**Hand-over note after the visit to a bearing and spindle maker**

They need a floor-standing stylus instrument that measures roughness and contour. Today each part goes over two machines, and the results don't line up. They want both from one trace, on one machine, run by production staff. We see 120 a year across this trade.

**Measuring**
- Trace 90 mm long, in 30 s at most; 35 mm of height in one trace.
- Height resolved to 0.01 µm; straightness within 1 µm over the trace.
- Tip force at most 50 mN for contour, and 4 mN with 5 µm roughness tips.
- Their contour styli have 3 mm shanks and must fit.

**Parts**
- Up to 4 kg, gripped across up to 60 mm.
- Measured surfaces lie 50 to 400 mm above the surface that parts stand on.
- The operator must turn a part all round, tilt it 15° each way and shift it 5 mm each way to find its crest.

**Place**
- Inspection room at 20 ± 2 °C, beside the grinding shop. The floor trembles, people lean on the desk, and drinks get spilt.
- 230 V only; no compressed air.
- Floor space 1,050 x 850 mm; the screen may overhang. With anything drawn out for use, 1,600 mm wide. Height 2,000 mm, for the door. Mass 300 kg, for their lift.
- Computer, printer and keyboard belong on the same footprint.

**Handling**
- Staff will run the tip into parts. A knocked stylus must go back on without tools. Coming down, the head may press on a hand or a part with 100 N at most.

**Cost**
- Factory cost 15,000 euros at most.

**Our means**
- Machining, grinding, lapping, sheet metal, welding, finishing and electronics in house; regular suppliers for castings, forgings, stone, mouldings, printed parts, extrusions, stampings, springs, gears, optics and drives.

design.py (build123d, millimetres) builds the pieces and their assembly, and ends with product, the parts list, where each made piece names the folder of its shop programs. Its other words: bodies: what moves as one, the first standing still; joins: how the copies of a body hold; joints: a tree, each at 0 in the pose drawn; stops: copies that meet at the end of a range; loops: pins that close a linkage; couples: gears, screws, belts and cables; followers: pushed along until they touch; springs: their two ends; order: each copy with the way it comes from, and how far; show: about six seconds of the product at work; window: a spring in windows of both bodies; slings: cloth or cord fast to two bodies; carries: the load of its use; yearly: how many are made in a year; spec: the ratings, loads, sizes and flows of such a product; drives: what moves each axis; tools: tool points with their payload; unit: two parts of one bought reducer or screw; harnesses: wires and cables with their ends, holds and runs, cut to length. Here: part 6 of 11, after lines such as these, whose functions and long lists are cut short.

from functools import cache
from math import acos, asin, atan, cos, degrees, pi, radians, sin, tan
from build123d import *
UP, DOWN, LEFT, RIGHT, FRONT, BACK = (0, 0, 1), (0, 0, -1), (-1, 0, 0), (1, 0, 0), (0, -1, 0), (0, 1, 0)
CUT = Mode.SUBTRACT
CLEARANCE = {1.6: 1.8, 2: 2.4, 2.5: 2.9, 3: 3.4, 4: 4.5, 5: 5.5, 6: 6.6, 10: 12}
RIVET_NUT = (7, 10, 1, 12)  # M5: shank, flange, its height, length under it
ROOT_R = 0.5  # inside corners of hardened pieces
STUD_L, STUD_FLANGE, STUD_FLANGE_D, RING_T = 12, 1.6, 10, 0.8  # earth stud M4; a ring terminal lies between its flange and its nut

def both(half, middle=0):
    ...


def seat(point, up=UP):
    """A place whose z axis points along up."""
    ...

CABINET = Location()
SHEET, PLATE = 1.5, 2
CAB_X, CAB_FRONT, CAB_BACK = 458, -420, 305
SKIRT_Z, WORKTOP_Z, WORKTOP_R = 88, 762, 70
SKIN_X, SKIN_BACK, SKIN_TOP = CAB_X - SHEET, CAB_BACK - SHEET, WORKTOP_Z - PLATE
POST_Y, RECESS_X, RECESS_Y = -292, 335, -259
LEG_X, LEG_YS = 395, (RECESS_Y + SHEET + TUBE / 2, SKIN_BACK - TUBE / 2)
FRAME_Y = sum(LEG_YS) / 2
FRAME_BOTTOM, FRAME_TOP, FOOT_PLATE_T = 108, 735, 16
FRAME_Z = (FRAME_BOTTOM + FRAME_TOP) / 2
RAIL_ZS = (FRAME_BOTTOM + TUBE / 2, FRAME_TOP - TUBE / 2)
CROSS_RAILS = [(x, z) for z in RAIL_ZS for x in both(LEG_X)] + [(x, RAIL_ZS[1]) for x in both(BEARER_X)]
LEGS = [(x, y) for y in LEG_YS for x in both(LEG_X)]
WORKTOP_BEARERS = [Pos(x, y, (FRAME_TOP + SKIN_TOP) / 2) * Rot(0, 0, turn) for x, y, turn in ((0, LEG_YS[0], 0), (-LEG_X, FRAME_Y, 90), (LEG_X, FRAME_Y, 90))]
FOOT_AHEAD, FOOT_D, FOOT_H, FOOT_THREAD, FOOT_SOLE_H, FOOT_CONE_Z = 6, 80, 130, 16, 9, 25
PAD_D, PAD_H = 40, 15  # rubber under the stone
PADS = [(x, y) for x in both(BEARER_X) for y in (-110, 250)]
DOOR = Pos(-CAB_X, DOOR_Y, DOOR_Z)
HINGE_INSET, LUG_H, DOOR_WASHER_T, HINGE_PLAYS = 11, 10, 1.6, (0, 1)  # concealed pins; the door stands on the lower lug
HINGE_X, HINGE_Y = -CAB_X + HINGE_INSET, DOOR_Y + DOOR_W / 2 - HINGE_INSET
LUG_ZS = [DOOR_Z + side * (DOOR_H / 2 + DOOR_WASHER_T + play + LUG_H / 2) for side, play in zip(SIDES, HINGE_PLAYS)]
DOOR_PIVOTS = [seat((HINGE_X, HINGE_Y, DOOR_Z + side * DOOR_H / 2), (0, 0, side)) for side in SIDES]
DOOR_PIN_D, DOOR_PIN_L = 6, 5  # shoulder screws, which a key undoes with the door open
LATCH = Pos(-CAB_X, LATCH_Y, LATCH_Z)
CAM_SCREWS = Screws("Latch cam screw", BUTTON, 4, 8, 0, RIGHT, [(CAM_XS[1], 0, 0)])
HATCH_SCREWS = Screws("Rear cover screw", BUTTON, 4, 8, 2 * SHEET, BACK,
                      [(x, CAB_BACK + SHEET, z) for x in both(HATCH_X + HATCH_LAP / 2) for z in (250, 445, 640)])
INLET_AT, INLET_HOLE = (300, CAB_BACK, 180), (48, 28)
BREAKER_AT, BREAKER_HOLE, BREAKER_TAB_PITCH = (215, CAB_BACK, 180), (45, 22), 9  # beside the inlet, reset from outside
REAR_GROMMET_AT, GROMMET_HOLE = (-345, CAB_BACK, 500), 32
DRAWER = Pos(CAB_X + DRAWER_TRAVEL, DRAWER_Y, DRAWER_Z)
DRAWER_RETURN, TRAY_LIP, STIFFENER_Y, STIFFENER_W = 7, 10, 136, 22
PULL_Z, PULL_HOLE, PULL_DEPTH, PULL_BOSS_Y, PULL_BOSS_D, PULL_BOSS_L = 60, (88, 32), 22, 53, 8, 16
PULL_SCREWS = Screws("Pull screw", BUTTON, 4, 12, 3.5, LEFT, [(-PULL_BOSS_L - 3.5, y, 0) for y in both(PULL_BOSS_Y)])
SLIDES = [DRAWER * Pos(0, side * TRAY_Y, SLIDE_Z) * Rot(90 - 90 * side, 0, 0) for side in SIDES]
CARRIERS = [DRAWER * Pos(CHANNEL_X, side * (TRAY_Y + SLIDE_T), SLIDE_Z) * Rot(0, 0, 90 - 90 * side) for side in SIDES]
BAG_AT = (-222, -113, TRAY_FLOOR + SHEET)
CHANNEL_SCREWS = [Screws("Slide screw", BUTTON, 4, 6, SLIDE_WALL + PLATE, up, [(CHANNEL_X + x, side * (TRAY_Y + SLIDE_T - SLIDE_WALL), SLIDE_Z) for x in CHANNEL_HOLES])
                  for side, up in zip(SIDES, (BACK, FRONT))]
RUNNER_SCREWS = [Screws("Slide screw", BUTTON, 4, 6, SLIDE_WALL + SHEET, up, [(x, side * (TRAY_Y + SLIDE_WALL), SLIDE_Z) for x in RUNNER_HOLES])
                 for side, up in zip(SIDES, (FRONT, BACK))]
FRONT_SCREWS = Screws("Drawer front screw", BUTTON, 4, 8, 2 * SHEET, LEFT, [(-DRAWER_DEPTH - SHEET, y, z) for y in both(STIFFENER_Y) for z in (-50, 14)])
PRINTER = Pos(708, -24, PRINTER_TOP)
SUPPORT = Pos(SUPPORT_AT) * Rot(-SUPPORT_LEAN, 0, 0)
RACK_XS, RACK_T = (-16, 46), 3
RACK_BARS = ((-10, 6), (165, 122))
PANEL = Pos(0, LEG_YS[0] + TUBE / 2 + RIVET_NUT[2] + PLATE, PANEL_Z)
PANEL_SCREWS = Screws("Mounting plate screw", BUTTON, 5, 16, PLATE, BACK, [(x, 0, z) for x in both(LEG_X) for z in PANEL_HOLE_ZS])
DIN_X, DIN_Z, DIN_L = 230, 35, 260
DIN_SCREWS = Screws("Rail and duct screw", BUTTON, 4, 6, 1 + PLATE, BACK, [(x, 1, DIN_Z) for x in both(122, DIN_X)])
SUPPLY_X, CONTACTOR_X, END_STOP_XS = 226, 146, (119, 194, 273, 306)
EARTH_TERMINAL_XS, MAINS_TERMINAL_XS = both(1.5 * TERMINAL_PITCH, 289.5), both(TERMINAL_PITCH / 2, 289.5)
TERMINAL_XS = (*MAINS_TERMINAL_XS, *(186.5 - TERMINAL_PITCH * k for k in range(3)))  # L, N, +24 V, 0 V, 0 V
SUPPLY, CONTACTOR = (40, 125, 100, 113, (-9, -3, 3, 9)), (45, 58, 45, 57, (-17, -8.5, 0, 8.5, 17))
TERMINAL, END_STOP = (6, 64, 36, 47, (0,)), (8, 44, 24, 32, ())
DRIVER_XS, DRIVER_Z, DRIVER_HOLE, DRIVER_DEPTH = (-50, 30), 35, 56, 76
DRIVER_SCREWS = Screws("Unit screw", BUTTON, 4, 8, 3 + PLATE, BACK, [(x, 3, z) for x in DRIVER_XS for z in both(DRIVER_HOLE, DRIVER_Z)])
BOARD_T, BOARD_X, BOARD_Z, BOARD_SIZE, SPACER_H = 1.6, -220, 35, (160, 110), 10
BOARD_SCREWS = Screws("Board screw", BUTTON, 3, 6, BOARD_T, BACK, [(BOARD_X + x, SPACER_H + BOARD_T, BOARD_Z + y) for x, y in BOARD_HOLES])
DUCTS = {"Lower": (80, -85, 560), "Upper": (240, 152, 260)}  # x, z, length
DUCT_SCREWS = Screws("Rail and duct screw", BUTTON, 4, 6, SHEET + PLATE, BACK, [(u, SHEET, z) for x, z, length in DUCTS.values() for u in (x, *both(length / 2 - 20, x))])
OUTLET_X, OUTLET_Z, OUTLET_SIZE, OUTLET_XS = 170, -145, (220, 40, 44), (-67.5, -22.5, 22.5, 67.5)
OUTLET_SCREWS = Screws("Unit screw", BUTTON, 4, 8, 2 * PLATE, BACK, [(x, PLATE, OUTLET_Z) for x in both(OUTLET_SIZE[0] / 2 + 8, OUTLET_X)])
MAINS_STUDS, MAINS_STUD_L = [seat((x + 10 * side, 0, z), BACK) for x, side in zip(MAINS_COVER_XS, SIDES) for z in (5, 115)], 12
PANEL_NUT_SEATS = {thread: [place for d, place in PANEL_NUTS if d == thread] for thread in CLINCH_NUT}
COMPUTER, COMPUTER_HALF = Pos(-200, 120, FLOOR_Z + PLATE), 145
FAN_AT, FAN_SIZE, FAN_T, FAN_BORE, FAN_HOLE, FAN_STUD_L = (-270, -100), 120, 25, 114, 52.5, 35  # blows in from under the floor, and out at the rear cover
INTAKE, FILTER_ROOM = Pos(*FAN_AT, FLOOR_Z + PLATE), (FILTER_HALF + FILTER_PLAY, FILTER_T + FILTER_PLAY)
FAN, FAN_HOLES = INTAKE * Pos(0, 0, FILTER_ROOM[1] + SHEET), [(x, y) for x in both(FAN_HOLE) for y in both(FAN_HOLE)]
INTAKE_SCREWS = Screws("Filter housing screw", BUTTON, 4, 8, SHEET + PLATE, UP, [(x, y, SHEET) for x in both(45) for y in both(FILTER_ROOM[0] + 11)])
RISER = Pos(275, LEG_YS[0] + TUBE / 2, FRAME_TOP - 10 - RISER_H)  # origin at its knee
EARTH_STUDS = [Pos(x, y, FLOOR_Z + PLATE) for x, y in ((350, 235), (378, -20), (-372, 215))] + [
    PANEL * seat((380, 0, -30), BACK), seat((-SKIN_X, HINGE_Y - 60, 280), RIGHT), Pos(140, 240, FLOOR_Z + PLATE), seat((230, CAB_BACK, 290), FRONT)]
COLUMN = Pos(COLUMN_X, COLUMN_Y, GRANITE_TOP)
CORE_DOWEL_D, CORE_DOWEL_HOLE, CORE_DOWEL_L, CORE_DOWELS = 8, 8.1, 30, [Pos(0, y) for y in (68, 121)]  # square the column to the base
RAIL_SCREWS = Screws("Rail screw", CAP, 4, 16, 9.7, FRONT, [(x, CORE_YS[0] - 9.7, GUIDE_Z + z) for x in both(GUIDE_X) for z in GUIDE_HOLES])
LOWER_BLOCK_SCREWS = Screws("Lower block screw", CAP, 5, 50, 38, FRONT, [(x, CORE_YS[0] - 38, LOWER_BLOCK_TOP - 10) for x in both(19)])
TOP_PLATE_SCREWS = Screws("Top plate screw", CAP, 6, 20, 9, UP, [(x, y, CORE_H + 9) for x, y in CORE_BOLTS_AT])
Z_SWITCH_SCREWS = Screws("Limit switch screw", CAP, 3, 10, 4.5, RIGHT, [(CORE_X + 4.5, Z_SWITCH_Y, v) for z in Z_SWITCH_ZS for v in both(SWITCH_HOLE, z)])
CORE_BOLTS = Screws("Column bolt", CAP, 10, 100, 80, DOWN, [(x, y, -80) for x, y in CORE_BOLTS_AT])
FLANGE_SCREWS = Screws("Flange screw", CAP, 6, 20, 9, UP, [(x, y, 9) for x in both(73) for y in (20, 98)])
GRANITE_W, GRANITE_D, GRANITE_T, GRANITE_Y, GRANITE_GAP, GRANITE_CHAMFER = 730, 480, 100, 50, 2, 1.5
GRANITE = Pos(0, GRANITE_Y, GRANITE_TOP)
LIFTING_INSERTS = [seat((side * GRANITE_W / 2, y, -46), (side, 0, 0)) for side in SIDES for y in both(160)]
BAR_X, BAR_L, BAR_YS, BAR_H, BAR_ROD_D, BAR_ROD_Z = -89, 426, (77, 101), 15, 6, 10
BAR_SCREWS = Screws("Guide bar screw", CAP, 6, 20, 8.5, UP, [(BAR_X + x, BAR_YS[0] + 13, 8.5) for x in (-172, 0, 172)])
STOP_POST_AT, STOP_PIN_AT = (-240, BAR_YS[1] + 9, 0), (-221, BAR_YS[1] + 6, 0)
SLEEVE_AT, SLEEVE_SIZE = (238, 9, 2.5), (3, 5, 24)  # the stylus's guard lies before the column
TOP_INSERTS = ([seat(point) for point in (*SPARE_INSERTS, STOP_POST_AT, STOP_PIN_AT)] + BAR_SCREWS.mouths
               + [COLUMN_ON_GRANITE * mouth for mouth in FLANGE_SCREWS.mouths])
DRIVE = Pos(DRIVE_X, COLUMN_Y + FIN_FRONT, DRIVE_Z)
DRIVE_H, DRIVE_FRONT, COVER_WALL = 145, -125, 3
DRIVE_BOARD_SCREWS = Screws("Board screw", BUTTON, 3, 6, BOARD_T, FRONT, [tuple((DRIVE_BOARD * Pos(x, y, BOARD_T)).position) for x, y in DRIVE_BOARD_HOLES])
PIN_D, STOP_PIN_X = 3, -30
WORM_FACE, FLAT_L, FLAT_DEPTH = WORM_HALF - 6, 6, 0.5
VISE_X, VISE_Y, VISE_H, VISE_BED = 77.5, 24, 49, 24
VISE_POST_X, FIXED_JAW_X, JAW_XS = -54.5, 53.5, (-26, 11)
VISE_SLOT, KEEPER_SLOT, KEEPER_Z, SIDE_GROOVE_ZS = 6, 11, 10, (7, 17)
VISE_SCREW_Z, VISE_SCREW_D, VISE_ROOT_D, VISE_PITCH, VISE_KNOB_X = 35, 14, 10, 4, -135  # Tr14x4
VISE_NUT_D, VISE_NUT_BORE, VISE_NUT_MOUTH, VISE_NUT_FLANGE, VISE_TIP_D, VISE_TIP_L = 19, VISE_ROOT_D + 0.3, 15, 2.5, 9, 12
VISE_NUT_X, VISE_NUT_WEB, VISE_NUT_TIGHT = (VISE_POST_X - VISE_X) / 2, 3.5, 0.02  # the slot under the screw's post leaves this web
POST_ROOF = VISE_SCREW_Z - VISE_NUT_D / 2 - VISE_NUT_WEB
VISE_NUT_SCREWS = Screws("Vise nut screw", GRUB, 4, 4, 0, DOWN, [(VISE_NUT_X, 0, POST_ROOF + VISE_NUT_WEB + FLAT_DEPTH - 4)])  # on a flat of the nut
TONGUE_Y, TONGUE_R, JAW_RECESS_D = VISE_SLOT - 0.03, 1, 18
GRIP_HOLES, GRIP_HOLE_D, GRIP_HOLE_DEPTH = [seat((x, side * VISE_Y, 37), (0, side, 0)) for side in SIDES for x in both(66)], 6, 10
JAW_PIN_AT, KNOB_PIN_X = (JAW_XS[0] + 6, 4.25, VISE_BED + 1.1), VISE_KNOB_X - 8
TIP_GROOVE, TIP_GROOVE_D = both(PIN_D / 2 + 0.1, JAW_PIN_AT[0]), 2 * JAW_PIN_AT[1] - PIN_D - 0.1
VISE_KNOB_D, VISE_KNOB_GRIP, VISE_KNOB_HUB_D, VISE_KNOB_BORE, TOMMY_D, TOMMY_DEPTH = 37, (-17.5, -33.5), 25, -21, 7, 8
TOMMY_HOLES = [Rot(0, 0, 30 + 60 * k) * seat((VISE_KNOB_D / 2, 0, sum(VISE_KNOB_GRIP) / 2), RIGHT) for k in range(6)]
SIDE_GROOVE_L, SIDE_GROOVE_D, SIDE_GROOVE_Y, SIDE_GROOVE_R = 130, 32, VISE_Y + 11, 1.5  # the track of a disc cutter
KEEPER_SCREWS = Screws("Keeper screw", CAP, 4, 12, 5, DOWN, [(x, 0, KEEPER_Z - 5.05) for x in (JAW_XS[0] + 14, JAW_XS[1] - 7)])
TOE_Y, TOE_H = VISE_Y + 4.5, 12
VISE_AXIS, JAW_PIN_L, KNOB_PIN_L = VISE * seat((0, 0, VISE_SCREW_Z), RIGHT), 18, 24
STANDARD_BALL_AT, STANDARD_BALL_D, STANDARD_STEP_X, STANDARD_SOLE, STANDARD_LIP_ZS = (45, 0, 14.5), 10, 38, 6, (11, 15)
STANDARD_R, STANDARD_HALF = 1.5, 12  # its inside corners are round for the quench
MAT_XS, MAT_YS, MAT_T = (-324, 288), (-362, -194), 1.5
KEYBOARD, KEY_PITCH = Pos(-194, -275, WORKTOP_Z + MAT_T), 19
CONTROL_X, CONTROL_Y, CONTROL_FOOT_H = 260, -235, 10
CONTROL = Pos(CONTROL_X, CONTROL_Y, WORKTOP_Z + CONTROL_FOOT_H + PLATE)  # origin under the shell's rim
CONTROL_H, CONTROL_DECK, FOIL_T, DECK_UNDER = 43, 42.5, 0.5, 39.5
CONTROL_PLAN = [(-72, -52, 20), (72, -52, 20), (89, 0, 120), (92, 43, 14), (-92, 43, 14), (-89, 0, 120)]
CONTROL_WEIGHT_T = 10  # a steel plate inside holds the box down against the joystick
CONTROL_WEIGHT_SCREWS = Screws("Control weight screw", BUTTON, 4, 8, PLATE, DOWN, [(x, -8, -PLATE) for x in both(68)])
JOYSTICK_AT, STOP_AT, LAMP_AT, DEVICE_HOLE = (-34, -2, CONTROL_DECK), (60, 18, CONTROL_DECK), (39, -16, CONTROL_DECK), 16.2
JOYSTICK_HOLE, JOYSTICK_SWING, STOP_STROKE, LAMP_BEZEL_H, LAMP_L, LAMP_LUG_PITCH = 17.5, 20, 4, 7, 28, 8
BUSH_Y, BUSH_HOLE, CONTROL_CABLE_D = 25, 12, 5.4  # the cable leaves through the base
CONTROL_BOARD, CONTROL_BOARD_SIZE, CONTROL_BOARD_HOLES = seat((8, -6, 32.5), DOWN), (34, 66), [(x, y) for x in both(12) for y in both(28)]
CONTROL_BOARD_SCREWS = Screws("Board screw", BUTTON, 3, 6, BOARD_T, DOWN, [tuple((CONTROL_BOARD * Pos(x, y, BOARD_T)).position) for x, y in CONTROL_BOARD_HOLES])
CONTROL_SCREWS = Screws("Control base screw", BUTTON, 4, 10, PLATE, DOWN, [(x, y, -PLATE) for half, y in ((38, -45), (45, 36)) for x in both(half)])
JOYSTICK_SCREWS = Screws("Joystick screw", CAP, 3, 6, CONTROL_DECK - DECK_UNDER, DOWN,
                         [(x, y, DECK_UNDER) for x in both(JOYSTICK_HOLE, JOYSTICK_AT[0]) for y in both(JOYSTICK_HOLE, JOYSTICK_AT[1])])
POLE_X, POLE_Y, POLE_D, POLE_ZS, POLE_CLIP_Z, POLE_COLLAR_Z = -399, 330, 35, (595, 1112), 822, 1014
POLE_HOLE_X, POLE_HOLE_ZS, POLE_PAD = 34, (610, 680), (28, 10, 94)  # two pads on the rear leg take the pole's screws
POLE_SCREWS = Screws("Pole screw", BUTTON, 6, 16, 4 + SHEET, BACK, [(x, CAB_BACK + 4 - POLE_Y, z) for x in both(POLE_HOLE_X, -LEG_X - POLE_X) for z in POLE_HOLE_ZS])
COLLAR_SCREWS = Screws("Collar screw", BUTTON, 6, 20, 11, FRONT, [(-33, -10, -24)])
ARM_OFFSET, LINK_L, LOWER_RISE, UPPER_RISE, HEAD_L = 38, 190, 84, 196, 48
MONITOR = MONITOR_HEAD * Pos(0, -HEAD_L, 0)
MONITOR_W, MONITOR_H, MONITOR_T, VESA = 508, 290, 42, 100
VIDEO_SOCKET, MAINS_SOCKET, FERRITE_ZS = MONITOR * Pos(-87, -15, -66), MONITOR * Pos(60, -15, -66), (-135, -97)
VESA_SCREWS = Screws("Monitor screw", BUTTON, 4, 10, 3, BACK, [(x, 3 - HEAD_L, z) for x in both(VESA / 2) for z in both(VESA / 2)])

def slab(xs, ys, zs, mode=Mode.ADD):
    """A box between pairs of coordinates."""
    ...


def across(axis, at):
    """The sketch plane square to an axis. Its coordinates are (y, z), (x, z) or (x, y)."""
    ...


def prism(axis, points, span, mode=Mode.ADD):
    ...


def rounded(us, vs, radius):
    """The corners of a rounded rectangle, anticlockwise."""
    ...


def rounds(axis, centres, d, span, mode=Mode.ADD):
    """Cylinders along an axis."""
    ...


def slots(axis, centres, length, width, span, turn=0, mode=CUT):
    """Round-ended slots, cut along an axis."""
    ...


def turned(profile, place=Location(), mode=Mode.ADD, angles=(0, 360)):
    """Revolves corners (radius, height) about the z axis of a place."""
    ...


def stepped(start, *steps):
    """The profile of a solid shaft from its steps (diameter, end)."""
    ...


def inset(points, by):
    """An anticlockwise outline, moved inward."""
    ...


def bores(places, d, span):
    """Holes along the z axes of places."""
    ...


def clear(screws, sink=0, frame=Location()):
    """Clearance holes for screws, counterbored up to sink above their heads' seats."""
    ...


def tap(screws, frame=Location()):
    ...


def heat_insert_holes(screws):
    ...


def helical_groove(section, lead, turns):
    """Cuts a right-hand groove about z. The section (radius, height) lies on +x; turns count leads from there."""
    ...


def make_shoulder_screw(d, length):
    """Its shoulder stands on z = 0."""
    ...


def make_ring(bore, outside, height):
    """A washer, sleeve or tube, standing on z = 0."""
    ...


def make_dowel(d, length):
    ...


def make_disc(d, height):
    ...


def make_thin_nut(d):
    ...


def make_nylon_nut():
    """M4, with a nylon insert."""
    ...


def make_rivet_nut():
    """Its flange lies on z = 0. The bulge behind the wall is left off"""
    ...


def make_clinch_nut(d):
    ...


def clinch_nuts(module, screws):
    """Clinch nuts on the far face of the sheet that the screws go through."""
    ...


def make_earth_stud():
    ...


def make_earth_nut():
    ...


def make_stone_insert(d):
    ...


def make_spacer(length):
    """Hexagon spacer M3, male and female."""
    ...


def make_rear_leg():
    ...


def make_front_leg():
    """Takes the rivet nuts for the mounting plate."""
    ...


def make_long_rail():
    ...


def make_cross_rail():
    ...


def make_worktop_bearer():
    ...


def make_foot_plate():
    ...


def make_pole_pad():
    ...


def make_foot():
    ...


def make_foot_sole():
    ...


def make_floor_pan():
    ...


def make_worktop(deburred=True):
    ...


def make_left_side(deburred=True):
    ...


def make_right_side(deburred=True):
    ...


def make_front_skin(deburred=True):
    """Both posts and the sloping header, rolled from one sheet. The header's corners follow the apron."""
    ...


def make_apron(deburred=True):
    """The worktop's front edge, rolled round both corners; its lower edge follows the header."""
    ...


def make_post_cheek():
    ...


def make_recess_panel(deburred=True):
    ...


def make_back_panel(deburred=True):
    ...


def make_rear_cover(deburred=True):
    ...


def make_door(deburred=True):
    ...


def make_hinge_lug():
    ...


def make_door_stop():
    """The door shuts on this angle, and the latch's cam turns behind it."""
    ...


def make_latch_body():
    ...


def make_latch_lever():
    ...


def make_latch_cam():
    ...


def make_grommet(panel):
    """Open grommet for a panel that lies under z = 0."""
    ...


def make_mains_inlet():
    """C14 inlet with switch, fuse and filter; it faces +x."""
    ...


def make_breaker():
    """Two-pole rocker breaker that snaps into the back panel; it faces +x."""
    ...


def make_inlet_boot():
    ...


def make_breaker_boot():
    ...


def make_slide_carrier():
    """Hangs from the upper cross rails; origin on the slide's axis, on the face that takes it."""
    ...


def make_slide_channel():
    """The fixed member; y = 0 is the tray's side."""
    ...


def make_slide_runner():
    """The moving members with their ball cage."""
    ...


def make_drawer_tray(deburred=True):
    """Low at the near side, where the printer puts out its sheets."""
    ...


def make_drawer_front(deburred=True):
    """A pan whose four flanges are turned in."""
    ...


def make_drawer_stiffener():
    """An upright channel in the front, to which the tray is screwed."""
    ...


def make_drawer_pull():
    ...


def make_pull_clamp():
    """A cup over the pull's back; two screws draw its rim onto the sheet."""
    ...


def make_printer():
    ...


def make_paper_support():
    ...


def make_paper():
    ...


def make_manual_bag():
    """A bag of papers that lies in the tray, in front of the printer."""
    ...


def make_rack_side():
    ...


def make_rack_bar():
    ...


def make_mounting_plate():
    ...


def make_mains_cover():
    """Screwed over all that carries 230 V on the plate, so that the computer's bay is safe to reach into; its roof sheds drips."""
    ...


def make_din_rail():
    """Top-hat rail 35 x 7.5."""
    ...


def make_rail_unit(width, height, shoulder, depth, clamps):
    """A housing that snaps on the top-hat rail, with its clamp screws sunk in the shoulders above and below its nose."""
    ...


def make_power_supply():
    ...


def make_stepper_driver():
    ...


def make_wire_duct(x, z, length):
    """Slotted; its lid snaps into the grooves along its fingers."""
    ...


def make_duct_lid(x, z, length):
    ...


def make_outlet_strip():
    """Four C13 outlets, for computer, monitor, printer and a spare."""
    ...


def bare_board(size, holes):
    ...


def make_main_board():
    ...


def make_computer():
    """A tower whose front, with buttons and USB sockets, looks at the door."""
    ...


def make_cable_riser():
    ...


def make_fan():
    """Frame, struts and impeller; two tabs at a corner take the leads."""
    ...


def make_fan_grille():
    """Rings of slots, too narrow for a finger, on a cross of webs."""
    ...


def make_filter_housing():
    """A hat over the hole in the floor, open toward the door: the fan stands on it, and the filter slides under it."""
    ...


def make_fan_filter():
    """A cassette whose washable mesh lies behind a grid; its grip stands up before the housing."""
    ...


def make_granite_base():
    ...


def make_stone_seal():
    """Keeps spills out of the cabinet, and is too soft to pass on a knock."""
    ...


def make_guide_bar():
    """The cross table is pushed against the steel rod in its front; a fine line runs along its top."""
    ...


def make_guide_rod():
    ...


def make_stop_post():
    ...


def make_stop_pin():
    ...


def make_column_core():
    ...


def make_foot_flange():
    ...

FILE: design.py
# ================================================================ Vise and calibration standard
def make_vise_body(radiused=True):
    """Without its radii it is the outline that the bull mills follow."""
    roof, relief = VISE_BED + ROOT_R, VISE_SLOT + 0.5
    with BuildPart() as tunnel:  # under the screw's post
        slots("z", [(-VISE_X, 0)], 2 * (VISE_X + VISE_POST_X + 2 * relief), 2 * relief, (0, POST_ROOF), mode=Mode.ADD)
        if radiused:
            fillet(tunnel.edges().group_by(Axis.Z)[-1], ROOT_R)
    with BuildPart() as grooves:  # for the toe clamps
        slots("z", [(0, y) for y in both(SIDE_GROOVE_Y)], SIDE_GROOVE_L, SIDE_GROOVE_D, SIDE_GROOVE_ZS, mode=Mode.ADD)
        fillet(grooves.edges().filter_by(Axis.Z, reverse=True), SIDE_GROOVE_R)
    with BuildPart() as body:
        slab(both(VISE_X), both(VISE_Y), (0, VISE_H))
        slab((VISE_POST_X, FIXED_JAW_X), both(VISE_Y), (VISE_BED, VISE_H), CUT)
        slab((VISE_POST_X + relief, VISE_X), both(VISE_SLOT), (0, VISE_BED), CUT)
        slab(both(VISE_X), both(KEEPER_SLOT), (0, KEEPER_Z), CUT)
        slots("z", [(VISE_X, 0)], 62, 2 * relief, (0, roof))  # the wheel runs out at both ends of the slot
        rounds("z", [(VISE_POST_X + relief, 0)], 2 * relief, (0, VISE_BED), CUT)
        if radiused:
            edges = body.edges().filter_by(Axis.X)
            channel = edges.filter_by_position(Axis.Z, *both(0.01, KEEPER_Z)).sort_by(Axis.Y)
            fillet([channel[0], channel[-1], *edges.filter_by_position(Axis.Z, *both(0.01, roof))], ROOT_R)
        rounds("y", [(VISE_POST_X, VISE_BED - 1), (FIXED_JAW_X, VISE_BED - 1)], 3, both(VISE_Y), CUT)  # grinding reliefs
        add(grooves.part, mode=CUT)
        add(tunnel.part, mode=CUT)
        rounds("x", [(0, VISE_SCREW_Z)], VISE_NUT_D, (-VISE_X, VISE_POST_X), CUT)
        rounds("z", [(VISE_NUT_X, 0)], VISE_NUT_SCREWS.d, (POST_ROOF, VISE_SCREW_Z), CUT)
        bores(GRIP_HOLES, GRIP_HOLE_D, (GRIP_HOLE_D / 2 - GRIP_HOLE_DEPTH, 0))
        with Locations(*[hole * Pos(0, 0, GRIP_HOLE_D / 2 - GRIP_HOLE_DEPTH) for hole in GRIP_HOLES]):
            Sphere(GRIP_HOLE_D / 2, mode=CUT)
    return body.part


def make_vise_jaw(radiused=True):
    """Its tongue runs in the body's slot; a spring pin rides in the groove of the screw's tip."""
    x, y, relief = JAW_PIN_AT
    with BuildPart() as jaw:
        slab(JAW_XS, both(VISE_Y), (VISE_BED, VISE_H))
        slab(JAW_XS, both(TONGUE_Y + 4.5), (VISE_BED, relief), CUT)  # grinding relief round the tongue
        slab((x + 3, JAW_XS[1]), both(TONGUE_Y), (KEEPER_Z - 0.05, relief))
        if radiused:
            roots = jaw.edges().filter_by_position(Axis.Z, *both(0.01, relief))
            fillet(roots.filter_by_position(Axis.X, JAW_XS[0] + 1, JAW_XS[1] - 1), TONGUE_R)
        turned([(0, 0), (JAW_RECESS_D / 2, 0), (JAW_RECESS_D / 2, 1, ROOT_R), (VISE_TIP_D / 2, 1), (VISE_TIP_D / 2, VISE_TIP_L, ROOT_R), (0, VISE_TIP_L)],
               seat((JAW_XS[0], 0, VISE_SCREW_Z), RIGHT), CUT)
        rounds("z", [(x, y)], PIN_D, (relief, relief + JAW_PIN_L + 1), CUT)
        tap(KEEPER_SCREWS)
    return jaw.part


def make_jaw_keeper():
    z = KEEPER_SCREWS.points[0][2]
    with BuildPart() as keeper:
        slab(JAW_XS, both(KEEPER_SLOT - 0.5), (z, z + KEEPER_SCREWS.grip))
        clear(KEEPER_SCREWS)
    return keeper.part


def trapezoid(inner, outer, middle, widening):
    """A section of the vise's thread between two radii, 0.1 wider than half a pitch at the pitch line."""
    pitch_r = (VISE_SCREW_D + VISE_ROOT_D) / 4
    first, second = (VISE_PITCH / 4 + 0.05 + widening * (r - pitch_r) * tan(radians(15)) for r in (inner, outer))
    return [(inner, middle - first), (outer, middle - second), (outer, middle + second), (inner, middle + first)]


VISE_GAP = trapezoid(VISE_ROOT_D / 2, VISE_SCREW_D / 2 + 0.3, 0, 1)
NUT_GAP = trapezoid(VISE_ROOT_D / 2 - 0.2, VISE_SCREW_D / 2 + 0.15, VISE_PITCH / 2, -1)


def vise_screw_blank():
    tip_d = VISE_TIP_D - 0.1
    with BuildPart() as blank:
        turned(stepped(VISE_KNOB_X - 20, (VISE_TIP_D - 0.02, VISE_KNOB_X), (VISE_SCREW_D, JAW_XS[0] - 1),
                       (tip_d, TIP_GROOVE[0]), (TIP_GROOVE_D, TIP_GROOVE[1]), (tip_d, JAW_XS[0] + VISE_TIP_L)))
        chamfer(blank.edges().sort_by(Axis.Z)[-1], 0.6)
    return blank.part


def make_vise_screw():
    """Tr14x4 along z, which is the vise's x. A pin in the tip's groove draws the jaw back."""
    with BuildPart() as screw:
        add(vise_screw_blank())
        helical_groove(VISE_GAP, VISE_PITCH, range(VISE_KNOB_X // VISE_PITCH - 1, JAW_XS[0] // VISE_PITCH + 1))
        rounds("y", [(0, KNOB_PIN_X)], PIN_D, both(VISE_SCREW_D), CUT)
    return screw.part


def vise_nut_blank():
    with BuildPart() as blank:
        turned(stepped(-VISE_X, (VISE_NUT_D + VISE_NUT_TIGHT, VISE_POST_X), (VISE_NUT_D + 2, VISE_POST_X + VISE_NUT_FLANGE)))
        chamfer(blank.edges().sort_by(Axis.Z)[0], 0.5)
    return blank.part


def make_vise_nut():
    end, r, sink = VISE_POST_X + VISE_NUT_FLANGE, VISE_NUT_BORE / 2, (VISE_NUT_MOUTH - VISE_NUT_BORE) / 2
    with BuildPart() as nut:
        add(vise_nut_blank())
        turned([(0, -VISE_X), (r + sink, -VISE_X), (r, sink - VISE_X), (r, end - sink), (r + sink, end), (0, end)], mode=CUT)
        slab(both(VISE_NUT_D / 2), (-VISE_NUT_D, FLAT_DEPTH - VISE_NUT_D / 2), both(FLAT_L / 2, VISE_NUT_X), CUT)
        helical_groove(NUT_GAP, VISE_PITCH, range(int(-VISE_X // VISE_PITCH) - 1, int(end // VISE_PITCH) + 1))
    return nut.part


def make_vise_knob():
    """Knurled, with six holes for a tommy bar; origin at its inner end."""
    r, hub, (start, end), edge = VISE_KNOB_D / 2, VISE_KNOB_HUB_D / 2, VISE_KNOB_GRIP, 1.5
    with BuildPart() as knob:
        turned([(0, 0), (hub, 0), (hub, start + edge), (r - edge, start + edge), (r, start), (r, end), (r - edge, end - edge), (0, end - edge)])
        turned(stepped(VISE_KNOB_BORE - 1, (VISE_TIP_D - 0.2, VISE_KNOB_BORE), (VISE_TIP_D, 0)), mode=CUT)
        rounds("y", [(0, KNOB_PIN_X - VISE_KNOB_X)], PIN_D, both(hub + 1), CUT)
        for place in TOMMY_HOLES:
            turned([(0, 0), (TOMMY_D / 2, 0), (TOMMY_D / 2, -TOMMY_DEPTH), (0, -TOMMY_DEPTH - 0.3 * TOMMY_D)], place, CUT)
    return knob.part


@cache
def make_toe_clamp():
    """Its toe, toward +y, bears in the vise's side groove."""
    with BuildPart() as clamp:
        prism("x", [(-5, 0), (-2.5, 0), (-2.5, 0.5), (4, 0.5), (4, SIDE_GROOVE_ZS[0]), (8.5, SIDE_GROOVE_ZS[0]), (8.5, TOE_H), (-5, TOE_H)], both(5))
        rounds("z", [(0, 0)], CLEARANCE[4], (0, TOE_H), CUT)
    return clamp.part


def make_calibration_block():
    (x, _, z), (lip, top), r = STANDARD_BALL_AT, STANDARD_LIP_ZS, STANDARD_BALL_D / 2
    with BuildPart() as block:
        prism("y", [(0, 0), (58, 0), (58, top), (28, top), (28, lip), (STANDARD_STEP_X, lip, STANDARD_R), (STANDARD_STEP_X, STANDARD_SOLE, STANDARD_R),
                    (0, STANDARD_SOLE)], both(STANDARD_HALF))
        turned([(0, z - r), (r + 0.1, z - r, STANDARD_R), (r + 0.1, top), (0, top)], Pos(x, 0, 0), CUT)
    return block.part


def make_gauge_block():
    with BuildPart() as block:
        slab((-30, 0), both(4.5), (0, 4.5))
    return block.part


# ================================================================ Control box, keyboard, mouse
def device_holes():
    rounds("z", [JOYSTICK_AT[:2]], 40, (0, CONTROL_H), CUT)
    rounds("z", [STOP_AT[:2], LAMP_AT[:2]], DEVICE_HOLE, (0, CONTROL_H), CUT)
    clear(JOYSTICK_SCREWS)


def make_control_shell():
    with BuildPart() as shell:
        prism("z", CONTROL_PLAN, (0, CONTROL_H))
        fillet(shell.edges().group_by(Axis.Z)[-1], 3)
        fillet(shell.edges().group_by(Axis.Z)[0], 1)
        prism("z", inset(CONTROL_PLAN, COVER_WALL), (0, DECK_UNDER), CUT)
        prism("z", inset(CONTROL_PLAN, 4), (CONTROL_DECK - FOIL_T, CONTROL_H), CUT)
        rounds("z", [point[:2] for point in CONTROL_SCREWS.points], 10, (0, DECK_UNDER))
        rounds("z", [point[:2] for point in CONTROL_BOARD_SCREWS.points], 8, (CONTROL_BOARD.position.Z, DECK_UNDER))
        device_holes()
        for screws in (CONTROL_SCREWS, CONTROL_BOARD_SCREWS):
            heat_insert_holes(screws)
    return shell.part


def make_control_foil():
    """The overlay in the shell's recess."""
    with BuildPart() as foil:
        prism("z", inset(CONTROL_PLAN, 5), (CONTROL_DECK - FOIL_T, CONTROL_DECK))
        device_holes()
    return foil.part


def make_control_board():
    return bare_board(CONTROL_BOARD_SIZE, CONTROL_BOARD_HOLES)


def make_control_base():
    with BuildPart() as base:
        prism("z", inset(CONTROL_PLAN, 1), (-PLATE, 0))
        rounds("z", [(0, BUSH_Y)], BUSH_HOLE, (-PLATE, 0), CUT)
        clear(CONTROL_SCREWS)
        clear(CONTROL_WEIGHT_SCREWS)
    return base.part


def make_control_weight():
    """Notched for the wires and the shell's bosses."""
    zs = (0, CONTROL_WEIGHT_T)
    with BuildPart() as weight:
        prism("z", inset(CONTROL_PLAN, COVER_WALL + 1), zs)
        prism("z", rounded((-12, 53), (-30, 60), 6), zs, CUT)
        slots("z", [(x, 1.1 * y) for x, y, _ in CONTROL_SCREWS.points[:3]], 20, 12, zs, turn=90)
        rounds("z", [point[:2] for point in CONTROL_WEIGHT_SCREWS.points], CONTROL_WEIGHT_SCREWS.d, zs, CUT)
    return weight.part


def make_cable_bush():
    """Strain relief that snaps into the base from above."""
    r, bore = BUSH_HOLE / 2, CONTROL_CABLE_D / 2
    with BuildPart() as bush:
        turned([(bore, -5), (r - 0.5, -5), (r + 0.6, -PLATE), (r, -PLATE), (r, 0), (r + 1.5, 0), (r + 1.5, 3), (bore, 3)])
    return bush.part


@cache
def make_control_foot():
    with BuildPart() as foot:
        turned([(0, -CONTROL_FOOT_H), (8.4, -CONTROL_FOOT_H), (10, 0), (0, 0)])
    return foot.part


def make_joystick_base():
    """Flange with its ribbed boot above the panel, sensor housing below."""
    with BuildPart() as base:
        turned([(0, -30), (19.5, -30), (19.5, 0), (28, 0), (28, 5, 2), (22, 5), (20, 3), (18, 5.5), (16, 3), (14, 5.5), (12, 3), (10, 5), (6, 2), (0, 2)])
        Sphere(6.05, mode=CUT)
        rounds("z", [(x, y) for x in both(JOYSTICK_HOLE) for y in both(JOYSTICK_HOLE)], 3, (0, 4.2), CUT)
    return base.part


def make_joystick_handle():
    with BuildPart() as handle:
        turned([(0, 0), (3, 0), (3, 17), (10, 17), (15, 22, 6), (18, 38, 35), (16, 55, 3), (11.5, 56), (11.5, 63, 2), (6, 63), (6, 67, 2), (0, 67)])
        Sphere(6)
        for radius, z in ((15.2, 28), (16.2, 33), (16.8, 38), (16.5, 43), (16, 48)):  # grip rings
            turned([(radius, z), (radius + 3, z - 2), (radius + 3, z + 2)], mode=CUT)
    return handle.part


def make_stop_body():
    with BuildPart() as body:
        turned(stepped(-32, (15, -14), (16, 0.5), (20, 9)))
        rounds("z", [(0, 0)], 10.1, (-2, 9), CUT)
    return body.part


def make_stop_button():
    with BuildPart() as button:
        turned([(0, STOP_STROKE - 2), (5, STOP_STROKE - 2), (5, 14), (13, 14), (13, 21, 2), (7, 24, 10), (0, 24)])
        with Locations((0, 0, 19)), PolarLocations(14, 18, start_angle=10):  # flutes for twisting it free
            Cylinder(1.6, 10, mode=CUT)
    return button.part

def make_power_lamp():
    with BuildPart() as lamp:
        turned(stepped(-22, (15, -14), (16, 0), (18, LAMP_BEZEL_H)))
        for y in both(LAMP_LUG_PITCH / 2):  # solder lugs
            slab(both(1.4), both(0.25, y), (-LAMP_L, -22))
    return lamp.part


def make_lamp_lens():
    with BuildPart() as lens:
        turned([(0, 0), (8, 0), (8, 5, 3), (0, 5)])
    return lens.part


def make_mat():
    (left, right), (near, far) = MAT_XS, MAT_YS
    with BuildPart() as mat:
        prism("z", rounded((left, right), (near, far), 8), (0, MAT_T))
        slots("z", [(CONTROL_X, CONTROL_Y + 30)], 100, 40, (0, MAT_T), turn=90)  # round the control box's cable
    return mat.part


def make_keyboard():
    """106 keys. Each row lists key widths in pitches; a negative width is a gap."""
    rows = ([1.25] * 3 + [6.25] + [1.25] * 4 + [-0.25, 1, 1, 1, -0.25, 2, 1, 1],
            [2.25] + [1] * 10 + [2.75, -1.25, 1, -1.25, 1, 1, 1, 1],
            [1.75] + [1] * 11 + [2.25, -3.5, 1, 1, 1, 1],
            [1.5] + [1] * 12 + [1.5, -0.25, 1, 1, 1, -0.25, 1, 1, 1, 1],
            [1] * 13 + [2, -0.25, 1, 1, 1, -0.25, 1, 1, 1, 1],
            [1, -1] + [1] * 4 + [-0.5] + [1] * 4 + [-0.5] + [1] * 4 + [-0.25, 1, 1, 1])
    half_x, half_y, middle, rake = 226, 77, 17, 4
    rise = half_y * tan(radians(rake))
    with BuildPart() as keyboard:
        prism("x", [(-half_y, 0, 3), (half_y, 0, 3), (half_y, middle + rise, 5), (-half_y, middle - rise, 8)], both(half_x))
        prism("z", rounded(both(half_x), both(half_y), 10), (0, 2 * middle), Mode.INTERSECT)
        with BuildSketch(Plane(Pos(0, 0, middle) * Rot(rake, 0, 0))):
            for row, widths in enumerate(rows):
                x = -11.25 * KEY_PITCH
                for width in widths:
                    if width > 0:
                        with Locations((x + width * KEY_PITCH / 2, (row - 2.5) * KEY_PITCH + 7 * (row == 5))):
                            Rectangle(width * KEY_PITCH - 1, KEY_PITCH - 1)
                    x += abs(width) * KEY_PITCH
        extrude(amount=7, taper=18)
    return keyboard.part


def make_mouse():
    rows = ((0, 28, 52, 0), (9, 31, 55, 0), (20, 28, 48, -2), (29, 20, 33, -7), (34, 7, 12, -11))  # height, half width, half length, shift
    with BuildPart() as mouse:
        for z, half_x, half_y, y in rows:
            with BuildSketch(Plane.XY.offset(z)):
                with Locations((0, y)):
                    Ellipse(half_x, half_y)
        loft()
        slab(both(0.5), (4, 60), (15, 40), CUT)  # between the buttons
        slab(both(40), (4, 5), (22, 40), CUT)
        slab(both(40), (30, 60), (14.2, 15), CUT)
        rounds("x", [(27, 21)], 20, both(3))  # wheel
    return mouse.part


# ================================================================ Monitor and its arm
def make_pole():
    wall = CAB_BACK - POLE_Y
    with BuildPart() as pole:
        rounds("z", [(0, 0)], POLE_D, POLE_ZS)
        fillet(pole.edges().sort_by(Axis.Z)[-1], 2)
        prism("y", rounded(both(45, -LEG_X - POLE_X), (POLE_ZS[0], POLE_ZS[0] + 100), 6), (wall, wall + 4))  # wall plate
        slab(both(10), (wall, 0), (POLE_ZS[0], POLE_ZS[0] + 100))
        rounds("z", [(0, 0)], POLE_D - 3, (POLE_ZS[0], POLE_ZS[1] - 3), CUT)
        clear(POLE_SCREWS)
    return pole.part


def make_pole_clip():
    """Holds the monitor's two cables beside the pole."""
    with BuildPart() as clip:
        rounds("z", [(0, 0)], POLE_D + 5, both(14))
        prism("z", rounded((10, 42), both(14), 6), both(10))
        rounds("z", [(0, 0)], POLE_D, both(14), CUT)
        prism("z", rounded((23, 37), both(9), 3), both(14), CUT)
    return clip.part


def make_pole_collar():
    """Origin on the pole's axis, level with the arm's seat."""
    with BuildPart() as collar:
        rounds("z", [(0, 0)], POLE_D + 10, (-50, 5))
        with BuildSketch():  # its flanks run from the ring to the arm's seat without a step
            Circle(POLE_D / 2 + 4.9)
            with Locations((ARM_OFFSET, 0)):
                Circle(18)
            make_hull()
        extrude(amount=-42)
        prism("y", rounded((-46, -15), (-42, -6), 12), both(10))  # clamp ears
        slab((-46, 0), both(1), (-50, 5), CUT)
        bores(COLLAR_SCREWS.seats, CLEARANCE[6], (-COLLAR_SCREWS.grip, 0))
        tap(COLLAR_SCREWS)
        rounds("z", [(0, 0)], POLE_D, (-50, 5), CUT)
        rounds("z", [(ARM_OFFSET, 0)], 16.1, (-30, 0), CUT)
    return collar.part


def make_lower_arm():
    with BuildPart() as arm:
        turned([(0, -30), (8, -30), (8, 0), (15, 0), (15, 40, 8), (0, 40)])
        rounds("z", [(LINK_L, 0)], 32, (LOWER_RISE - 36, LOWER_RISE))
        with BuildSketch(across("x", 2)):
            with Locations((0, 21)):
                RectangleRounded(26, 34, 5)
        with BuildSketch(across("x", LINK_L)):
            with Locations((0, LOWER_RISE - 18)):
                RectangleRounded(26, 34, 5)
        loft()
        prism("y", [(40, 8), (170, 39), (170, 48), (40, 17)], both(10))  # cable cover
        rounds("z", [(LINK_L, 0)], 16.1, (LOWER_RISE - 25, LOWER_RISE), CUT)
    return arm.part


def make_upper_arm():
    """Gas-sprung, set to the monitor's weight."""
    end = LINK_L - 8
    with BuildPart() as arm:
        turned([(0, -25), (8, -25), (8, 0), (16, 0), (16, 62, 8), (0, 62)])
        prism("y", [(0, 6), (34, 10, 10), (end - 6, UPPER_RISE - 58), (end - 6, UPPER_RISE - 22), (end - 30, UPPER_RISE - 22, 10), (0, 58)], both(13))
        rounds("y", [(24, 28)], 9, both(13), CUT)
        rounds("z", [(end, 0)], 32, (UPPER_RISE - 60, UPPER_RISE - 20))
        rounds("z", [(end, 0)], 16.1, (UPPER_RISE - 45, UPPER_RISE - 20), CUT)
    return arm.part


def make_monitor_head():
    """Swivel with a VESA 100 plate."""
    with BuildPart() as head:
        turned([(0, -45), (8, -45), (8, -20), (15, -20), (15, 18, 5), (0, 18)])
        slab(both(12), (3 - HEAD_L, 0), both(14))
        prism("y", rounded(both(VESA / 2 + 8), both(VESA / 2 + 8), 8), (-HEAD_L, 3 - HEAD_L))
        clear(VESA_SCREWS)
    return head.part


def screen_window():
    return both(MONITOR_W / 2 - 7), (22 - MONITOR_H / 2, MONITOR_H / 2 - 7)


def make_monitor():
    """Origin in the middle of its VESA face."""
    xs, zs = screen_window()
    with BuildPart() as monitor:
        prism("y", rounded(both(MONITOR_W / 2), both(MONITOR_H / 2), 4), (-MONITOR_T, 12 - MONITOR_T))
        for y, width, height in ((12 - MONITOR_T, 440, 230), (0, 360, 170)):
            with BuildSketch(across("y", y)):
                RectangleRounded(width, height, 20)
        loft()
        slab(both(130), (12 - MONITOR_T, 0), (-MONITOR_H / 2, -66), CUT)  # bay for the plugs
        with Locations(MONITOR.inverse() * VIDEO_SOCKET):
            Box(14, 4.5, 18, mode=CUT)
        slab(xs, (-MONITOR_T, 2 - MONITOR_T), zs, CUT)
        rounds("y", [point[::2] for point in VESA_SCREWS.points], 4, (-9, 0), CUT)
    return monitor.part


def make_video_plug():
    """The moulded end of the video cable, as far as its ferrite."""
    low, high = FERRITE_ZS
    with BuildPart() as plug:
        slab(both(7), both(2.26), (0, 9))
        prism("z", rounded(both(10), both(5), 3), (-30, 0))
        turned([(0, -30), (3, -30), (3, high), (9.5, high - 3, 4), (9.5, low + 3, 4), (3, low), (0, low)])
    return plug.part


@cache
def make_tie_mount():
    """Self-adhesive; the tie passes under its bridge, along x."""
    with BuildPart() as mount:
        prism("z", rounded(both(9.5), both(9.5), 2), (0, 2))
        slab(both(3), both(5), (2, 5.5))
        slab(both(3), both(2.5), (2, 4), CUT)
    return mount.part


def make_screen():
    xs, zs = screen_window()
    with BuildPart() as screen:
        slab(xs, (1 - MONITOR_T, 2 - MONITOR_T), zs)
    return screen.part


# ================================================================ Assembly
if __name__ == "__main__":
    assembly = Compound(children=[
        *[Pos(x, y, FRAME_Z) * make_front_leg() for x, y in LEGS[:2]],  # Front leg
        *[Pos(x, y, FRAME_Z) * make_rear_leg() for x, y in LEGS[2:]],  # Rear leg
        *[Pos(0, y, z) * make_long_rail() for z in RAIL_ZS for y in LEG_YS],  # Long rail
        *[Pos(x, FRAME_Y, z) * make_cross_rail() for x, z in CROSS_RAILS],  # Cross rail
        *[place * make_worktop_bearer() for place in WORKTOP_BEARERS],  # Worktop bearer
        *[Pos(x, y, FRAME_BOTTOM) * make_foot_plate() for x, y in LEGS],  # Foot plate
        *[Pos(x, SKIN_BACK, sum(POLE_HOLE_ZS) / 2) * make_pole_pad() for x in both(POLE_HOLE_X, -LEG_X)],  # Pole pad
        *[Pos(x, y - FOOT_AHEAD, 0) * make_foot() for x, y in LEGS],  # Levelling foot
        *[Pos(x, y - FOOT_AHEAD, 0) * make_foot_sole() for x, y in LEGS],  # Foot sole
        *[seat((x, y - FOOT_AHEAD, FRAME_BOTTOM - FOOT_PLATE_T), DOWN) * make_thin_nut(FOOT_THREAD) for x, y in LEGS],  # Foot nut
        CABINET * make_floor_pan(),  # Floor pan-1
        CABINET * make_worktop(),  # Worktop-1
        CABINET * make_left_side(),  # Left side-1
        CABINET * make_right_side(),  # Right side-1
        CABINET * make_front_skin(),  # Front skin-1
        CABINET * make_apron(),  # Apron-1
        *[Pos(x, 0, 0) * make_post_cheek() for x in both(RECESS_X + SHEET / 2)],  # Post cheek
        CABINET * make_recess_panel(),  # Recess panel-1
        CABINET * make_back_panel(),  # Back panel-1
        CABINET * make_rear_cover(),  # Rear cover-1
        *HATCH_SCREWS.on(CABINET),  # Rear cover screw
        *clinch_nuts(CABINET, HATCH_SCREWS),  # Rear cover nut
        Pos(INLET_AT) * Rot(0, 0, 90) * make_mains_inlet(),  # Mains inlet-1
        Pos(INLET_AT) * Rot(0, 0, 90) * make_inlet_boot(),  # Inlet boot-1
        Pos(BREAKER_AT) * Rot(0, 0, 90) * make_breaker(),  # Breaker-1
        Pos(BREAKER_AT) * Rot(0, 0, 90) * make_breaker_boot(),  # Breaker boot-1
        RISER * make_cable_riser(),  # Cable riser-1
        FAN * make_fan(),  # Fan-1
        FAN * Pos(0, 0, FAN_T) * make_fan_grille(),  # Fan grille-1
        INTAKE * make_filter_housing(),  # Filter housing-1
        INTAKE * make_fan_filter(),  # Fan filter-1
        *INTAKE_SCREWS.on(INTAKE),  # Filter housing screw
        *clinch_nuts(INTAKE, INTAKE_SCREWS),  # Floor nut
        *[FAN * Pos(x, y, -SHEET) * make_dowel(4, FAN_STUD_L) for x, y in FAN_HOLES],  # Fan stud
        *[FAN * Pos(x, y, FAN_T + SHEET) * make_nylon_nut() for x, y in FAN_HOLES],  # Fan nut
        seat(REAR_GROMMET_AT, BACK) * make_grommet(SHEET),  # Rear grommet-1
        Pos(CONTROL_X, CONTROL_Y + BUSH_Y, WORKTOP_Z) * make_grommet(PLATE),  # Worktop grommet-1
        DOOR * make_door(),  # Door-1
        DOOR * make_door_stop(),  # Door stop-1
        *[Pos(HINGE_X, HINGE_Y, z) * make_hinge_lug() for z in LUG_ZS],  # Hinge lug
        *[pivot * seat((0, 0, DOOR_WASHER_T + play), DOWN) * make_shoulder_screw(DOOR_PIN_D, DOOR_PIN_L) for pivot, play in zip(DOOR_PIVOTS, HINGE_PLAYS)],  # Door pin
        *[pivot * make_ring(6.4, 12, DOOR_WASHER_T) for pivot in DOOR_PIVOTS],  # Door washer
        LATCH * make_latch_body(),  # Latch body-1
        LATCH * make_latch_lever(),  # Latch lever-1
        LATCH * make_latch_cam(),  # Latch cam-1
        *CAM_SCREWS.on(LATCH),  # Latch cam screw

        *[place * make_slide_carrier() for place in CARRIERS],  # Slide carrier
        *[nut for screws in CHANNEL_SCREWS for nut in clinch_nuts(DRAWER, screws)],  # Carrier nut
        *[place * make_slide_channel() for place in SLIDES],  # Slide channel
        *[place * make_slide_runner() for place in SLIDES],  # Slide runner
        *[*CHANNEL_SCREWS[0].on(DRAWER), *CHANNEL_SCREWS[1].on(DRAWER), *RUNNER_SCREWS[0].on(DRAWER), *RUNNER_SCREWS[1].on(DRAWER)],  # Slide screw
        *[nut for screws in RUNNER_SCREWS for nut in clinch_nuts(DRAWER, screws)],  # Tray nut
        DRAWER * make_drawer_tray(),  # Drawer tray-1
        DRAWER * make_drawer_front(),  # Drawer front-1
        *[DRAWER * Pos(0, y, 0) * make_drawer_stiffener() for y in both(STIFFENER_Y)],  # Drawer stiffener
        *FRONT_SCREWS.on(DRAWER),  # Drawer front screw
        *clinch_nuts(DRAWER, FRONT_SCREWS),  # Stiffener nut
        DRAWER * Pos(0, 0, PULL_Z) * make_drawer_pull(),  # Drawer pull-1
        DRAWER * Pos(0, 0, PULL_Z) * make_pull_clamp(),  # Pull clamp-1
        *PULL_SCREWS.on(DRAWER * Pos(0, 0, PULL_Z)),  # Pull screw
        DRAWER * Pos(BAG_AT) * make_manual_bag(),  # Manual bag-1
        PRINTER * make_printer(),  # Printer-1
        PRINTER * SUPPORT * make_paper_support(),  # Paper support-1
        PRINTER * SUPPORT * make_paper(),  # Paper-1
        *[PRINTER * Pos(x, 0, 0) * make_rack_side() for x in RACK_XS],  # Rack side
        *[PRINTER * Pos(sum(RACK_XS) / 2, y, z) * make_rack_bar() for y, z in RACK_BARS],  # Rack bar

        PANEL * make_mounting_plate(),  # Mounting plate-1
        *[PANEL * place * make_clinch_nut(4) for place in PANEL_NUT_SEATS[4]],  # Plate nut
        *[PANEL * place * make_clinch_nut(3) for place in PANEL_NUT_SEATS[3]],  # Spacer nut
        *[PANEL * mouth * Pos(0, 0, -RIVET_NUT[2]) * make_rivet_nut() for mouth in PANEL_SCREWS.mouths],  # Leg nut
        *PANEL_SCREWS.on(PANEL),  # Mounting plate screw
        PANEL * Pos(DIN_X, 0, DIN_Z) * make_din_rail(),  # DIN rail-1
        *[*DIN_SCREWS.on(PANEL), *DUCT_SCREWS.on(PANEL)],  # Rail and duct screw
        PANEL * Pos(SUPPLY_X, 0, DIN_Z) * make_power_supply(),  # Power supply-1
        PANEL * Pos(CONTACTOR_X, 0, DIN_Z) * make_rail_unit(*CONTACTOR),  # Contactor-1
        *[PANEL * Pos(x, 0, DIN_Z) * make_rail_unit(*TERMINAL) for x in TERMINAL_XS],  # Terminal
        *[PANEL * Pos(x, 0, DIN_Z) * make_rail_unit(*TERMINAL) for x in EARTH_TERMINAL_XS],  # Earth terminal
        *[PANEL * Pos(x, 0, DIN_Z) * make_rail_unit(*END_STOP) for x in END_STOP_XS],  # Rail end stop
        PANEL * Pos(OUTLET_X, 0, OUTLET_Z) * make_outlet_strip(),  # Outlet strip-1
        *[place * make_earth_stud() for place in EARTH_STUDS],  # Earth stud
        *[place * Pos(0, 0, STUD_FLANGE + RING_T) * make_earth_nut() for place in EARTH_STUDS],  # Earth nut
        *[PANEL * Pos(x, 0, DRIVER_Z) * make_stepper_driver() for x in DRIVER_XS],  # Stepper driver
        *[*DRIVER_SCREWS.on(PANEL), *OUTLET_SCREWS.on(PANEL)],  # Unit screw
        PANEL * make_wire_duct(*DUCTS["Lower"]),  # Lower duct-1
        PANEL * make_wire_duct(*DUCTS["Upper"]),  # Upper duct-1
        PANEL * make_duct_lid(*DUCTS["Lower"]),  # Lower duct lid-1
        PANEL * make_mains_cover(),  # Mains cover-1
        *[PANEL * place * Pos(0, 0, -PLATE) * make_dowel(4, MAINS_STUD_L) for place in MAINS_STUDS],  # Mains cover stud
        *[PANEL * place * Pos(0, 0, SHEET) * make_earth_nut() for place in MAINS_STUDS],  # Mains cover nut
        PANEL * make_duct_lid(*DUCTS["Upper"]),  # Upper duct lid-1
        *[PANEL * mouth * Pos(0, 0, -SPACER_H) * make_spacer(SPACER_H) for mouth in BOARD_SCREWS.mouths],  # Board spacer
        PANEL * seat((BOARD_X, SPACER_H, BOARD_Z), BACK) * make_main_board(),  # Main board-1
        *[*BOARD_SCREWS.on(PANEL), *DRIVE_BOARD_SCREWS.on(DRIVE), *CONTROL_BOARD_SCREWS.on(CONTROL)],  # Board screw
        COMPUTER * make_computer(),  # Computer-1

        *[Pos(x, y, FRAME_TOP) * make_disc(PAD_D, PAD_H) for x, y in PADS],  # Isolating pad
        GRANITE * make_granite_base(),  # Granite base-1
        *[GRANITE * place * make_stone_insert(6) for place in TOP_INSERTS],  # Base insert
        *[GRANITE * place * make_stone_insert(16) for place in LIFTING_INSERTS],  # Lifting insert
        GRANITE * make_guide_bar(),  # Guide bar-1
        GRANITE * seat(SLEEVE_AT, RIGHT) * make_ring(*SLEEVE_SIZE),  # Stylus guard-1
        GRANITE * seat((BAR_X - BAR_L / 2, BAR_YS[0] + 1, BAR_ROD_Z), RIGHT) * make_guide_rod(),  # Guide rod-1
        *BAR_SCREWS.on(GRANITE),  # Guide bar screw
        GRANITE * Pos(STOP_POST_AT) * make_stop_post(),  # Stop post-1
        GRANITE * Pos(STOP_PIN_AT) * make_stop_pin(),  # Stop pin-1

        COLUMN * make_column_core(),  # Column core-1
        *[COLUMN * mouth * make_stone_insert(10) for mouth in CORE_BOLTS.mouths],  # Foot insert
        *[COLUMN * mouth * make_stone_insert(6) for mouth in TOP_PLATE_SCREWS.mouths],  # Head insert
        *[COLUMN * mouth * make_stone_insert(5) for mouth in LOWER_BLOCK_SCREWS.mouths],  # Block insert
        *[COLUMN * mouth * make_stone_insert(4) for mouth in RAIL_SCREWS.mouths],  # Rail insert
        *[COLUMN * mouth * make_stone_insert(3) for mouth in Z_SWITCH_SCREWS.mouths],  # Switch insert
        *CORE_BOLTS.on(COLUMN),  # Column bolt
        *[COLUMN * Pos(point) * make_ring(10.5, 20, PLATE) for point in CORE_BOLTS.points],  # Column washer
        *[COLUMN * place * Pos(0, 0, -CORE_DOWEL_L / 2) * make_dowel(CORE_DOWEL_D, CORE_DOWEL_L) for place in CORE_DOWELS],  # Column dowel
        Pos(0, GRANITE_Y, WORKTOP_Z - 0.2) * make_stone_seal(),  # Stone seal-1
        COLUMN * make_foot_flange(),  # Foot flange-1
        *FLANGE_SCREWS.on(COLUMN),  # Flange screw
